**Hand-over after visit: fingernail clipper with a catcher for the clippings**

The customer supplies souvenir shops and wants a clipper that people buy for the picture on it and then really use. Visitors clip their nails in hotel rooms, so the clippings must stay inside until they are tipped out, and the user should see when it is full.

**Volume and price.** 500,000 a year, one body with many pictures. Aim: 0.50 euro ex works, printing apart.

**Size and mass.** Packed, it goes into their gift box, 95 x 17 x 20 mm inside. At most 45 g, for their postage band. It hangs in the shop on 3 mm wire hooks.

**Picture.** A field of at least 50 x 7 mm that faces up when the clipper is put away.

**Cutting.**
- Cutting edge at least 11 mm wide.
- Opens at least 2 mm when ready to cut.
- A tough nail takes 250 N at the edges. That should need no more than 40 N from the thumb.
- Thumb stroke no more than 30 mm, for small hands.
- A 40 N press on a nail that will not part must not bend anything for good.

**Duty.** Ten years of weekly use, about 15,000 cuts.

**Surroundings.** Steamy bathrooms, wet hands, wash bags. No rust on the parts that touch the nail.

**Handling.** It must not rattle or fall open in a pocket. Emptying should take a pull of 5 to 12 N: less and it spills in the bag, more and children struggle.

The customer has no preference on materials or suppliers. They know of no standard that applies.

## Design

**What 250 N at the edge means for a thumb**

The brief allows 40 N from the thumb for 250 N at the edges, so the clipper must multiply force more than six times after losses. Two jaws joined at the tail and pressed directly cannot do it: the thumb sits behind the edges, so it needs more than 250 N. I add a second lever on top, which pulls the jaws together through a pin near the edges.

A lever fixed in its working position would stand at about 46 degrees, with its tip some 60 mm up; the box gives 20 mm. So the lever must fold. It turns half a turn with the pin and flips over the pin's top. Folded, it lies along the jaws, picture side up.

**Leverage against stroke**

Along its nose and arm the lever is 76.6 mm long from crossbar to tip, which still leaves slack in the box. Its fulcrum bears on the upper jaw 5.8 mm behind the crossbar, a ratio of 13.2. At 40 N the pin is pulled with 40 x (13.2 - 1) = 488 N and the fulcrum presses with 528 N. Closing turns the lever 18.7 degrees, a stroke of 25 mm. A fulcrum at 4.5 mm would pull harder, but the stroke would grow to about 32 mm, over the limit.

The fulcrum presses 13 mm behind the edges. If the jaws hinged freely at the weld, 528 x 53 / 66 = 424 N would reach the edges. Jaw stiffness, spring and friction take a share; I estimate 330 N from the very tip and 293 N from a thumb's pad.

**Jaws that are also the spring**

A separate return spring is one more piece to buy and fit, which the price does not favour. The two jaws are strips 76.5 mm long and 1.6 mm thick, spot welded at the tail, and they spring themselves. Free, each bends 2.2 degrees outward 48 mm from the edge, which is 3.2 mm for the pair at the pin. Each leaf has about 18 N/mm, the pair 9 N/mm, so they press outward with about 28 N. That force seats the pin and lever and keeps them from rattling.

Thickness follows from the cut. Both jaws bend most where the V closes, 58 mm back. The upper one sees 528 x 44.8 - 330 x 58 = 4,510 Nmm on a section modulus of 4.85 mm³, about 930 MPa. The lower one, pulled by the pin, sees 488 x 50.6 - 330 x 58 = 5,550 Nmm, about 1,150 MPa. Hardened 420 stainless yields near 1,350 MPa. A 1.2 mm strip has little more than half that section modulus and would stay bent. Stainless also answers the steam, and at 52 to 55 HRC it holds an edge.

The edges are 12.5 mm wide. Edges of 15 mm would bring the clipper to 17.7 mm with its catcher, too wide for the box. Each edge stands 1.85 mm above its strip, with a 38-degree wedge. The upper one closes 0.1 mm ahead of the lower, so the tips do not strike each other.

The strips form a V of 5.3 degrees. That leaves 1.6 mm between the edges when folded. With the lever turned over, the upper jaw rises another 0.6 degrees, which gives 2.3 mm. A V of 4.8 degrees would give only 1.8 mm.

**A hook instead of a riveted joint**

The lever must turn on the pin through more than 160 degrees. A cross pin through a drilled hole means another piece and a riveting step. Instead, the lever's own 1.7 mm crossbar lies in a J-shaped notch in the pin. The notch runs in and then up, so load draws the bar deeper.

The pin is 4 mm across where it is notched and 3.5 mm above. Taking what is left behind the notch as half a disc, 488 N gives about 480 MPa; at 3.5 mm it would be about 660 MPa, before any peak at the notch. The pin is 42CrMo4, hardened and nickel plated.

The lever is 1.8 mm C45 strip, hardened, plated and lacquered; the lacquer carries the picture. Beside its window the two webs see about 488 x 5.4 / 4.1 = 640 MPa. Two ears touch the upper jaw 0.7 mm ahead of the crossbar, so the spring turns the folded arm down onto its rest with about 0.3 N at the tip.

**A catcher that pulls off**

A pressed steel channel 66 mm long, with a 15 mm floor and 8 mm sides in 1 mm sheet, weighs 16 g. With about 34 g of jaws, pin and lever it breaks the 45 g limit. Moulded polypropylene weighs under 3 g, and its natural grade lets the clippings show.

The catcher slides on from the tail with 0.2 mm beside the jaws. Its cheeks close the sides of the V, and clippings fall back past the pin. A tongue in the floor carries a bump that clicks into the 3 mm tail hole. The tongue has about 5.3 N/mm at the bump and must give 1 mm; up a 45-degree flank with friction of 0.2, that is a pull of 8 N. It strains about 2.3 percent, which polypropylene stands and polystyrene may not.

The rear end becomes a D-shaped loop, 8.2 x 3.9 mm at its narrowest, for the 3 mm hook. Its eye starts 1.1 mm behind the tip of the folded lever. With a loop 4 mm shorter the tip would cover all but less than 1 mm of the eye, and the lever would have to be swung aside to hang the clipper.

**How 500,000 a year shapes the pieces**

Jaws and lever are pierced, blanked and bent from coil, so each starts from one thickness, and the lip's inside radius is 1.5 thicknesses. The jaws are welded before hardening, since a weld would spoil hardened steel; then they are descaled, ground at the edges and passivated. The pin is cold headed and its notch broached straight across in one stroke. The catcher is moulded with one long side core, and the jaws' taper from 12.5 to 11 mm gives that core its draft at the sides. Nothing is bought in finished.

**Putting it together**

Weld and finish the jaws. Squeeze them and push the pin up through both holes, notch forward. Keep them squeezed and slide the catcher on from the tail until it clicks. Hook the lever in from the front, fold it back and let the jaws go. Oil the pin and fulcrum.

**Check against the brief**

- Folded size: met, 90.4 x 15.2 x 17.1 mm in a box of 95 x 17 x 20.
- Mass: met, 37 g against at most 45.
- Hook: met, with the lever folded. The loop is 3.9 mm clear, all of it behind the lever's tip.
- Picture: met, 50 x 8 mm on the lever's arm, where 50 x 7 is asked.
- Edge width: met, 12.5 mm against at least 11.
- Opening: met, 2.3 mm against at least 2.
- Stroke: 25 mm until the edges shut without load. The jaws bow on a tough nail, which adds to it: the 30 mm limit leaves 3.7 degrees past shut, and a very hard squeeze takes about 11. The turn at 250 N has to be worked out before release, then tested; if it is too much, the jaws must be stiffer or the fulcrum further from the crossbar.
- Thumb force for 250 N: estimated at 32 to 35 N, to be tested.
- 40 N on a nail that will not part: to be tested. I estimate peaks of 790 to 930 MPa in hook, crossbar, lever and upper jaw, about 1,150 MPa in the lower jaw, and about 550 N peeling the 5 mm weld.
- 15,000 cuts, rust, catching and the 8 N pull: to be tested.
- Seeing the clippings: natural polypropylene serves it; to be judged on mouldings.
- Rattle and falling open: the spring holds the metal parts, but the catcher's mouth can be rocked by 0.7 mm. To be tested.
- Price: not costed. The jaws as spring, the hook without a rivet and five pieces in all serve it.

Weak spots I accept, all but the last:
- The real force ratio is only about 8.3 from the tip and 7.3 from the thumb's pad.
- The lower jaw may start to yield from about 47 N on a thick nail.
- A very hard squeeze bows the jaws until the lever's knee lands on the upper one, which halves the leverage.
- The fulcrum's contact pressure, about 2,080 MPa at 40 N, is near its limit of 2,400.
- The pin has 0.9 mm of play along the upper slot.
- The hook is open and faces the tail when the lever is ready to cut, so a firm pinch on the lever's nose with a pull back unhooks it. This stays open: the hook's lip reaches down only to the crossbar's middle and must be made to reach lower.

design.py (build123d, millimetres) builds the pieces and their assembly, and ends with product, the parts list, where each made piece names the folder of its shop programs. Its other words: bodies: what moves as one, the first standing still; joins: how the copies of a body hold; joints: a tree, each at 0 in the pose drawn; after: joints that move first; holds_by: the pair that keeps a setting, or hand, or load; stops: copies that meet at the end of a range; followers: pushed along until they touch; order: each copy with the way it comes from, and how far; show: about six seconds of the product at work; stands: false if it is held, hung or bolted down; comes_out: pulls right out; flexes: a piece that bends as the hinge; limbs: a latch, tab or flap that bends as part of its piece; yearly: how many are made in a year; spec: the ratings, loads, sizes and flows of such a product; turn: leaves its place by turning.

FILE: design.py
"""Compound-lever nail clipper with a slide-on catcher, the lever stowed."""
from math import cos, degrees, radians, sin, sqrt, tan

from build123d import *


# Jaws: x runs from the corners of the cutting edge to the tail
JAW_L, JAW_W = 76.5, 12.5
JAW_T = 1.6  # thinner jaws bow too far under the cut
KINK_X, SPREAD = 58, 5.3  # where the V closes, and its angle
EDGE_R = 25  # the edges are concave
EDGE_H, LIP_R, LIP_ANGLE, WEDGE = 3.45, 2.4, 42, 38  # lip and cutting wedge
OVERBITE = 0.1  # the upper edge closes ahead of the lower
PRELOAD_X, PRELOAD = 48, 2.2  # free, each leaf turns outward there; sprung, it lies straight and presses with 28 N
KINK_R, WELD_X = 6, 66
PIN_HOLE, PIN_SLOT = 4.3, 4.9  # the upper jaw swings along the pin, so its hole is long
TAIL_W, TAIL_R, TAIL_HOLE, TAIL_HOLE_X = 11, 1.5, 3, 72

# Pin
PIN_X, PIN_D, PIN_L, PIN_RIM = 6.6, 3.5, 14.3, 0.2
DISH_D, DISH_H = 2.4, 0.1
HEAD_D, HEAD_H = 6, 1.1
SHANK_D, SHANK_L, STEP_ANGLE = 4, 11.4, 25  # thicker below the lever, where the hook is cut
NOTCH_W, NOTCH_OFFSET = 1.9, 0.85  # the hook's lip reaches down to the crossbar's middle
THROAT_L, THROAT_R, NOTCH_ANGLE = 1.1, 2, 35

# Lever: x runs along the nose from the crossbar
LEVER_T, RIM_R = 1.8, 0.5
EAR_L, EAR_W, EAR_R = 1.5, 12.2, 1.3
RECESS_L, RECESS_W, RECESS_FLAT = 0.6, 8.6, 5
NOSE_L, NOSE_ANGLE = 10.3, 29
KNEE_R, KNEE_ANGLE, KNEE_W = 2.7, 40, 11.6
ARM_L, ARM_R, ARM_BULGE, TIP_R = 66.3, 1000, 0.2, 4.3
WINDOW_L, WINDOW_W, WINDOW_R = 5.4, 4.3, 0.9
FULCRUM_X, FULCRUM_H, FULCRUM_W, FULCRUM_CORNER = 5.8, 1.6, 5.4, 1
FULCRUM_ANGLE, FULCRUM_FLANK, FULCRUM_BLEND, HEEL_R = 24, 52, 1.5, 1.2
FULCRUM_T, BAR_D = 1.5, 1.7

# Catcher
CATCHER_L, CATCHER_W, SHOULDER_R = 90.4, 15.2, 1.2
FLOOR_T, FLOOR_X = 1, 10
CHEEK_X, CHEEK_Z0, CHEEK_Z1, CHEEK_CORNER, CHEEK_R = 0.3, 0.6, 8.5, 1.2, 0.3
RAIL_H, RAIL_ANGLE, RAMP_ANGLE = 12.3, 4.5, 40  # the rails' top line falls from x = 0
ROLL_X, ROLL_R, CREASE_X, CREASE_R = 75, 12, 79.7, 2  # and rolls down into the loop
LOOP_R, LOOP_H, EYE_R, EYE_X, EYE_CORNER = 6.9, 4, 4.1, 83.7, 0.3  # the eye starts behind the folded lever's tip
PAD_D, PAD_H = 1.6, 0.05
DRAFT, END_DRAFT = 1, 2
PLAY, FLOOR_PLAY, POCKET_R = 0.2, 0.1, 0.2
GRIP_X, TAIL_PLAY, MOUTH_PLAY = 52, 0.25, 0.8  # the lips hold the upper jaw down near its root, where it hardly moves
LIPS = (36, 5.5), (CREASE_X, 4.7)  # x and y of their edges, just clear of the folded lever
FUNNEL_X, FUNNEL_Z, FUNNEL_ANGLE = 30, 9, 12
LEAD_ANGLE, REST_L, REST_W, REST_Z = 50, 3, 3, 5.15
TONGUE_L, TONGUE_W, SLIT = 8, 8.4, 1
BUMP_D, BUMP_H, BUMP_ANGLE, BUMP_SHIFT = 3.2, 1.1, 45, 0.4

FRONT = -3  # strips and pocket start ahead of the edges
EDGE_AXIS = Axis((-sqrt(EDGE_R**2 - (JAW_W / 2) ** 2), 0, 0), (0, 0, 1))
FACE_LEAN = 90 - LIP_ANGLE - WEDGE
LOWER, UPPER = (KINK_X, 0), (KINK_X + OVERBITE, SPREAD)  # each jaw's leaf length and kink
SLOT_X = KINK_X + OVERBITE - (KINK_X - PIN_X) / cos(radians(SPREAD))
JAW_Z = FLOOR_T + FLOOR_PLAY
WELD_Z = JAW_Z + JAW_T
NOSE = Plane.XY.offset(-LEVER_T / 2)
KNEE = Axis((NOSE_L, 0, -LEVER_T / 2 - KNEE_R), (0, -1, 0))
ARM = Plane(Pos(KNEE.position) * Rot(0, KNEE_ANGLE, 0) * Pos(0, 0, KNEE_R))
PARTING = Plane.XY.offset(LOOP_H / 2)
REAR_WALL = Plane(Location((JAW_L, 0, JAW_Z), (0, END_DRAFT - 90, 0)))  # the tail's stop
TONGUE_X = TAIL_HOLE_X - TONGUE_L
FROM_X = (Align.MIN, Align.CENTER)


def slope(angle):
    return tan(radians(angle))


def jaw_top(x):
    return WELD_Z + JAW_T / cos(radians(SPREAD)) + (KINK_X - x) * slope(SPREAD)


def jaw_half(x):
    return (JAW_W + (TAIL_W - JAW_W) * x / JAW_L) / 2


def wall(x):
    return x, jaw_half(x) + PLAY


def both_sides(*half):
    return [*[(x, -y) for x, y in half], *reversed(half)]


# The sprung upper jaw presses on the lever's ears, and so the crossbar into the top of the hook.
EAR_ANGLE = radians(NOSE_ANGLE + SPREAD)
BAR_X = PIN_X - NOTCH_OFFSET
BAR_Z = jaw_top(BAR_X) + (EAR_L * sin(EAR_ANGLE) + LEVER_T / 2 * cos(EAR_ANGLE)) / cos(radians(SPREAD))
PIN_Z = JAW_Z - HEAD_H
SEAT_Z = BAR_Z - PIN_Z - (NOTCH_W - BAR_D) / 2


def tail(leaf, kink):
    """The welded face of a jaw."""
    return Plane(Pos(leaf, 0, JAW_T) * Rot(0, kink, 0) * Pos(-KINK_X, 0, 0))


def jaw_sheet(leaf, kink):
    """A jaw's formed sheet, lying on its outer face with the lip up."""
    foot = (EDGE_H - JAW_T) / slope(LIP_ANGLE)
    with BuildPart() as part:
        with BuildSketch(Plane.XZ.shift_origin(EDGE_AXIS.position + (EDGE_R, 0, 0))):  # curved lip
            with BuildLine():
                FilletPolyline((foot - JAW_W, JAW_T + JAW_W * slope(LIP_ANGLE)), (foot, JAW_T), (3 * PIN_X, JAW_T), radius=LIP_R)
                offset(amount=JAW_T, side=Side.RIGHT)
            make_face()
        revolve(axis=EDGE_AXIS)
        with BuildSketch(Plane.XZ):  # spring leaf and tail; sprung, the leaf is straight within 0.15
            with BuildLine() as path:
                Polyline((PIN_X, JAW_T), (leaf, JAW_T), (leaf + JAW_L, JAW_T - JAW_L * slope(kink)))
                if kink:
                    fillet(path.vertices().sort_by(Axis.X)[1], KINK_R + JAW_T)
                offset(amount=JAW_T, side=Side.RIGHT)
            make_face()
        extrude(amount=2 * JAW_W, both=True)
    return part.part


def jaw_outline(leaf, kink):
    with BuildPart() as part:
        with BuildSketch(tail(leaf, kink)) as plan:
            Polygon(both_sides((FRONT, jaw_half(FRONT)), (JAW_L, TAIL_W / 2)), align=None)
            fillet(plan.vertices().group_by(Axis.X)[-1], TAIL_R)
        extrude(amount=JAW_W, both=True)
    return part.part


def jaw(leaf, kink, pin_hole):
    with BuildPart() as part:
        add(jaw_sheet(leaf, kink))
        add(jaw_outline(leaf, kink), mode=Mode.INTERSECT)
        with Locations(EDGE_AXIS.position + (0, 0, EDGE_H)):  # ground bevel of the cutting edge
            lean = 2 * EDGE_H * slope(FACE_LEAN)
            Cone(EDGE_R + lean, EDGE_R - lean, 4 * EDGE_H, rotation=(0, 0, 180), mode=Mode.SUBTRACT)
        extrude(pin_hole, amount=JAW_T, mode=Mode.SUBTRACT)
        with Locations(tail(leaf, kink) * Pos(TAIL_HOLE_X, 0)):
            Hole(TAIL_HOLE / 2)
    return part.part


def make_lower_jaw():
    return jaw(*LOWER, Pos(PIN_X, 0) * Circle(PIN_HOLE / 2))


def make_upper_jaw():
    return jaw(*UPPER, Pos(SLOT_X, 0) * SlotOverall(PIN_SLOT, PIN_HOLE))


def pin_profile():
    step_z = SHANK_L + (SHANK_D - PIN_D) / 2 / slope(STEP_ANGLE)
    with BuildSketch() as half:
        Polygon((0, 0), (HEAD_D / 2, 0), (HEAD_D / 2, HEAD_H), (SHANK_D / 2, HEAD_H), (SHANK_D / 2, SHANK_L),
                (PIN_D / 2, step_z), (PIN_D / 2, PIN_L), (0, PIN_L), align=None)
        fillet(half.vertices().sort_by(Axis.X)[2:], PIN_RIM)
        dish_r = DISH_D**2 / (8 * DISH_H)
        with Locations((0, PIN_L - DISH_H + dish_r)):  # dished top
            Circle(dish_r, mode=Mode.SUBTRACT)
    return half.sketch


def notch():
    """The hook's notch: a round seat, a straight throat, and a ramp that leads the crossbar in"""
    throat = Vector(NOTCH_W / 2 - NOTCH_OFFSET, SEAT_Z - THROAT_L)
    with BuildSketch() as side:
        with Locations(throat):
            Polygon((0, 0), (0, THROAT_L), (-2 * SHANK_D, THROAT_L), (-2 * SHANK_D, -2 * SHANK_D * slope(NOTCH_ANGLE)), align=None)
        fillet(side.vertices().sort_by_distance(throat)[0], THROAT_R)
        with Locations((-NOTCH_OFFSET, SEAT_Z)):
            Circle(NOTCH_W / 2)
    return side.sketch


def make_pin():
    with BuildPart() as part:
        revolve(Plane.XZ * pin_profile())
        extrude(Plane.XZ * notch(), amount=SHANK_D, both=True, mode=Mode.SUBTRACT)
    return part.part


def fulcrum(depth):
    """The embossed hood, at that depth under its own outer face. Its round heel bears on the upper jaw along a line."""
    inset = depth * slope(FULCRUM_FLANK / 2)
    with BuildPart() as part:
        with BuildSketch(NOSE * Pos(FULCRUM_X, 0, LEVER_T + FULCRUM_H) * Rot(0, FULCRUM_ANGLE, 0) * Pos(inset, 0, -depth)):
            RectangleRounded(NOSE_L, FULCRUM_W - 2 * inset, FULCRUM_CORNER, align=FROM_X)
        extrude(amount=-LEVER_T * 2, taper=FULCRUM_FLANK - 90)
        fillet(part.faces().filter_by(GeomType.PLANE).sort_by(Axis.Z)[-1].edges(), HEEL_R)
        split(bisect_by=NOSE.offset(0 if depth else LEVER_T))
    return part.part


def formed_lever():
    """The lever as bent and coined, without window and crossbar."""
    with BuildPart() as part:
        with BuildSketch(Plane(ARM.origin, ARM.y_dir, ARM.x_dir)) as section:  # arm, slightly bowed
            Rectangle(KNEE_W, LEVER_T, align=(Align.CENTER, Align.MIN))
        revolve(axis=Axis(ARM.origin + ARM.z_dir * ARM_R, KNEE.direction), revolution_arc=degrees(ARM_L / ARM_R) + 1)
        with BuildSketch(ARM):  # its taper and round tip
            with BuildLine():
                side = SagittaArc((0, KNEE_W / 2), (ARM_L - TIP_R, TIP_R), ARM_BULGE)
                TangentArc(side @ 1, (ARM_L - TIP_R, -TIP_R), tangent=side % 1)
                mirror(side, Plane.XZ)
                Line((0, -KNEE_W / 2), side @ 0)
            make_face()
        extrude(amount=KNEE_W, both=True, mode=Mode.INTERSECT)
        revolve(section.sketch, KNEE, KNEE_ANGLE)
        with BuildSketch(NOSE) as plan:  # nose with its two ears
            Polygon(both_sides((RECESS_L - EAR_L, RECESS_FLAT / 2), (-EAR_L, RECESS_W / 2), (-EAR_L, EAR_W / 2), (NOSE_L, KNEE_W / 2)), align=None)
            fillet(plan.vertices().sort_by(Axis.X)[:-2], EAR_R)
        extrude(amount=LEVER_T)
        top = part.faces().filter_by(lambda face: face.normal_at().dot(NOSE.z_dir + ARM.z_dir) > 1).edges()
        fillet([edge for edge in top if top.count(edge) == 1], RIM_R)
        add(fulcrum(0))
        fillet(part.edges(Select.LAST).filter_by(Plane.XY), FULCRUM_BLEND)
        add(fulcrum(FULCRUM_T), mode=Mode.SUBTRACT)  # the emboss's hollow
    return part.part


def make_lever():
    with BuildPart() as part:
        add(formed_lever())
        with BuildSketch():  # window
            RectangleRounded(2 * WINDOW_L, WINDOW_W, WINDOW_R)
        extrude(amount=2 * LEVER_T, both=True, mode=Mode.SUBTRACT)
        Cylinder(BAR_D / 2, WINDOW_W, rotation=(90, 0, 0))  # crossbar
    return part.part


def pocket():
    """The catcher's inside: the jaws run between its floor and the lips of two rails."""
    end = JAW_L + 1
    with BuildPart() as part:
        with BuildSketch(Plane.XZ):
            Polygon((FRONT, -FLOOR_T), (FLOOR_X, 0), (FLOOR_X, FLOOR_T), (end, FLOOR_T), (end, WELD_Z + JAW_T + TAIL_PLAY),
                    (GRIP_X, jaw_top(GRIP_X) + PLAY), (FRONT, jaw_top(FRONT) + MOUTH_PLAY), align=None)
        extrude(amount=CATCHER_W, both=True)
        with BuildSketch():
            Polygon(both_sides(wall(FRONT), wall(end)), align=None)
        extrude(amount=RAIL_H, both=True, mode=Mode.INTERSECT)
        fillet(part.edges().filter_by(Axis.Y, reverse=True).filter_by_position(Axis.X, FLOOR_X + 1, JAW_L), POCKET_R)
        split(bisect_by=REAR_WALL)
    return part.part


def opening():
    """The room between the rails, into which the lever dips."""
    plan = both_sides(wall(FRONT), wall(FUNNEL_X), *LIPS)
    with BuildPart() as part:
        with BuildSketch(Plane.XY.offset(WELD_Z)):
            Polygon(plan, align=None)
        extrude(amount=RAIL_H)
        with BuildSketch(Plane.XY.offset(FUNNEL_Z)):  # a funnel takes the place of the lips in front, and centres the knee as it comes down
            Polygon(plan, align=None)
        extrude(amount=RAIL_H, taper=-FUNNEL_ANGLE)
        # As the catcher goes home, this slope lifts the folded lever's tip onto its rest
        split(bisect_by=Plane((JAW_L + PLAY, 0, WELD_Z), z_dir=(-slope(LEAD_ANGLE), 0, 1)))
    return part.part


def make_catcher():
    loop_x = CATCHER_L - LOOP_R
    roll, crease = (ROLL_X, RAIL_H - ROLL_X * slope(RAIL_ANGLE)), (CREASE_X, LOOP_H)
    ramp = (FLOOR_X + RAIL_H / slope(RAMP_ANGLE), CHEEK_Z1 + RAIL_H)
    with BuildPart() as part:
        with BuildSketch(PARTING):  # body and loop
            with BuildLine():
                sides = Polyline((loop_x, LOOP_R), (0, CATCHER_W / 2), (0, -CATCHER_W / 2), (loop_x, -LOOP_R))
                TangentArc(sides @ 1, sides @ 0, tangent=sides % 1)
            make_face()
        extrude(amount=RAIL_H, taper=DRAFT)
        mirror(about=PARTING)
        with BuildSketch(Plane.XZ) as side:
            Polygon((FRONT, 0), (CATCHER_L, 0), (CATCHER_L, LOOP_H), crease, roll, (0, RAIL_H), align=None)
            fillet(side.vertices().sort_by_distance(roll)[0], ROLL_R)
            fillet(side.vertices().sort_by_distance(crease)[0], CREASE_R)
        extrude(amount=CATCHER_W, both=True, mode=Mode.INTERSECT)
        fillet(part.edges(Select.NEW).filter_by_position(Axis.X, FLOOR_X, CATCHER_L), SHOULDER_R)
        with BuildSketch(PARTING) as eye:  # D-shaped eye
            with Locations((loop_x, 0)):
                Circle(EYE_R)
            split(bisect_by=Plane.YZ.offset(EYE_X))
            fillet(eye.vertices().group_by(Axis.X)[0], EYE_CORNER)
        extrude(amount=LOOP_H, both=True, taper=-DRAFT, mode=Mode.SUBTRACT)
        fillet(part.edges(Select.NEW), SHOULDER_R)
        with BuildSketch(PARTING):  # ejector pad
            with Locations((loop_x + (LOOP_R + EYE_R) / 2, 0)):
                Circle(PAD_D / 2)
        extrude(amount=LOOP_H / 2 + PAD_H)
        with BuildSketch(Plane.XZ) as cheek:  # cheeks, and the ramps up to the rails
            Polygon((CHEEK_X, CHEEK_Z0), (FLOOR_X, CHEEK_Z0), (FLOOR_X, -FLOOR_T), (2 * CATCHER_L, -FLOOR_T), ramp,
                    (FLOOR_X, CHEEK_Z1), (CHEEK_X + CHEEK_Z1 * slope(END_DRAFT), CHEEK_Z1 + FLOOR_X * slope(RAIL_ANGLE)), align=None)
            chamfer(cheek.vertices().sort_by(Axis.X)[:2], CHEEK_CORNER)
            fillet(cheek.vertices().sort_by(Axis.X)[:4], CHEEK_CORNER)
        extrude(amount=CATCHER_W, both=True, mode=Mode.INTERSECT)
        fillet(part.edges(Select.NEW).filter_by(Axis.Y, reverse=True).filter_by_position(Axis.X, 0, FLOOR_X - 1), CHEEK_R)
        with BuildSketch(Pos(JAW_L, 0, WELD_Z)):  # rest for the folded lever
            Rectangle(REST_L, REST_W, align=FROM_X)
        extrude(amount=REST_Z - WELD_Z, taper=END_DRAFT)
        add([pocket(), opening()], mode=Mode.SUBTRACT)
        with BuildSketch(Pos(TONGUE_X, 0)):  # sprung tongue in the floor
            Rectangle(JAW_L - TONGUE_X - SLIT, TONGUE_W + 2 * SLIT, align=FROM_X)
            Rectangle(JAW_L - TONGUE_X - 2 * SLIT, TONGUE_W, align=FROM_X, mode=Mode.SUBTRACT)
        extrude(amount=FLOOR_T, taper=END_DRAFT, mode=Mode.SUBTRACT)
        # Its bump, drawn unsprung, presses on the rear edge of the tail hole: this draws the catcher home and holds it with about 8 N
        with BuildSketch(Pos(TAIL_HOLE_X + BUMP_SHIFT, 0, FLOOR_T)):
            Circle(BUMP_D / 2)
        extrude(amount=BUMP_H, taper=BUMP_ANGLE)
    return part.part


if __name__ == "__main__":
    assembly = Compound(children=[
        Location((0, 0, JAW_Z)) * make_lower_jaw(),  # Lower jaw-1
        Location((0, 0, WELD_Z), (180, 0, 0)) * tail(*UPPER).location.inverse() * make_upper_jaw(),  # Upper jaw-1
        Location((PIN_X, 0, PIN_Z)) * make_pin(),  # Pin-1
        Location((BAR_X, 0, BAR_Z), (0, -NOSE_ANGLE, 0)) * make_lever(),  # Lever-1
        Location((0, 0, 0)) * make_catcher(),  # Catcher-1
    ])

# The lever's turn from stowed: clear of the rails; swivelled and ready; edges shut; flipped over without swivelling
LIFTED, READY, SHUT, OVER = 5, 145, 163.7, 169.5
CROSSBAR = {"at": [BAR_X, 0, BAR_Z], "axis": [0, -1, 0]}
THUMB_N, CUT_N = 40, 250
HOOK_N = round(THUMB_N * ((NOSE_L + ARM_L) / FULCRUM_X - 1))

product = {
    "name": "Nail clipper with catcher",
    "yearly": 500000,
    "pieces": {
        "Lower jaw": {"folder": "lower_jaw", "material": "stainless steel 420", "finish": "stainless steel"},
        "Upper jaw": {"folder": "upper_jaw", "material": "stainless steel 420", "finish": "stainless steel"},
        "Pin": {"folder": "pin", "material": "alloy steel 42CrMo4", "finish": "nickel"},
        "Lever": {"folder": "lever", "material": "steel C45", "finish": "#66646c paint"},
        "Catcher": {"folder": "catcher", "material": "PP", "finish": "frosted clear plastic"},
    },
    "bodies": {"lower jaw": ["Lower jaw-1"], "upper jaw": ["Upper jaw-1"], "pin": ["Pin-1"], "lever": ["Lever-1"], "catcher": ["Catcher-1"]},
    "joins": [["Upper jaw-1", "Lower jaw-1", "weld"]],  # spot weld 5 across through the tails, jigged on the holes, before hardening
    "joints": [
        # Both jaws bend, and share this travel from a gap of about 2 until the bevels meet
        {"name": "bite", "type": "hinge", "on": "lower jaw", "moves": "upper jaw", "at": [WELD_X, 0, WELD_Z], "axis": [0, -1, 0],
         "range": [-0.6, 1.46], "flexes": "Upper jaw-1"},
        {"name": "swivel", "type": "hinge", "on": "lower jaw", "moves": "pin", "at": [PIN_X, 0, JAW_Z], "axis": [0, 0, 1],
         "after": {"lever": LIFTED}},
        # The jaws' spring holds the lever stowed or ready, and returns it. Swivelled forward it can droop 22 degrees below 0,
        # and as the jaws bow under a hard squeeze it goes about 11 past SHUT, until its knee lands on the upper jaw
        {"name": "lever", "type": "hinge", "on": "pin", "moves": "lever", **CROSSBAR, "range": [0, OVER], "holds_by": "hand"},
        {"name": "empty", "type": "slide", "on": "lower jaw", "moves": "catcher", "at": [JAW_L, 0, WELD_Z], "axis": [1, 0, 0],
         "range": [0, JAW_L], "comes_out": True, "after": {"lever": LIFTED}, "holds_by": ["Catcher-1", "Lower jaw-1"]},
    ],
    "limbs": [{"name": "catch", "of": "Catcher-1", "at": [TONGUE_X, 0, FLOOR_T / 2], "axis": [0, 1, 0], "range": [0, 8.5],
               "box": [[TONGUE_X, -(TONGUE_W + SLIT) / 2, -FLOOR_T], [JAW_L - 1.5 * SLIT, (TONGUE_W + SLIT) / 2, WELD_Z]]}],
    "followers": [
        {"joint": "bite", "between": ["Upper jaw-1", "Lever-1"], "toward": -1},
        {"joint": "catch", "between": ["catch", "Lower jaw-1"], "toward": -1},
    ],
    "stops": [
        {"joint": "lever", "at": 0, "between": ["Lever-1", "Catcher-1"]},
        {"joint": "lever", "at": OVER, "between": ["Lever-1", "Upper jaw-1"]},  # on the shut jaws
        {"joint": "empty", "at": 0, "between": ["Catcher-1", "Lower jaw-1"]},
    ],
    "order": [
        {"put": ["Lower jaw-1"]},
        {"put": ["Upper jaw-1"], "from": [0, 0, 1], "travel": 15},
        # The jaws are held squeezed from here on, until the lever is hooked in from the front and folded back.
        {"put": ["Pin-1"], "from": [0, 0, -1], "travel": 20},
        {"put": ["Catcher-1"], "from": [1, 0, 0], "travel": CATCHER_L},
        {"put": ["Lever-1"], "turn": {**CROSSBAR, "angle": READY}, "path": [[0, 0, -0.5], [-0.6, 0, -0.5], [-0.9, 0, 0], [-10, 0, 8]]},
    ],
    "show": [
        {"move": {"lever": 3 * LIFTED}, "seconds": 0.4},
        {"move": {"swivel": 180}, "seconds": 1},
        {"move": {"lever": READY}, "seconds": 1},
        *[{"move": {"lever": turn}, "seconds": 0.5} for turn in (SHUT, READY, SHUT, READY)],
        {"move": {"empty": JAW_L / 3}, "seconds": 0.8},
        {"move": {"empty": 0}, "seconds": 0.8},
    ],
    "stands": False,
    "spec": {
        "size": [90, 15, 17],
        "grams": 37,
        "work": [{"drive": "lever", "by": "finger", "out": "bite", "travel": 1.9, "newtons": CUT_N * WELD_X}],
        "loads": [{"joint": "lever", "newtons": THUMB_N}, {"on": "Pin-1", "newtons": HOOK_N, "way": [0, 0, 1], "at": [BAR_X, 0, BAR_Z + BAR_D / 2]}],
    },
}
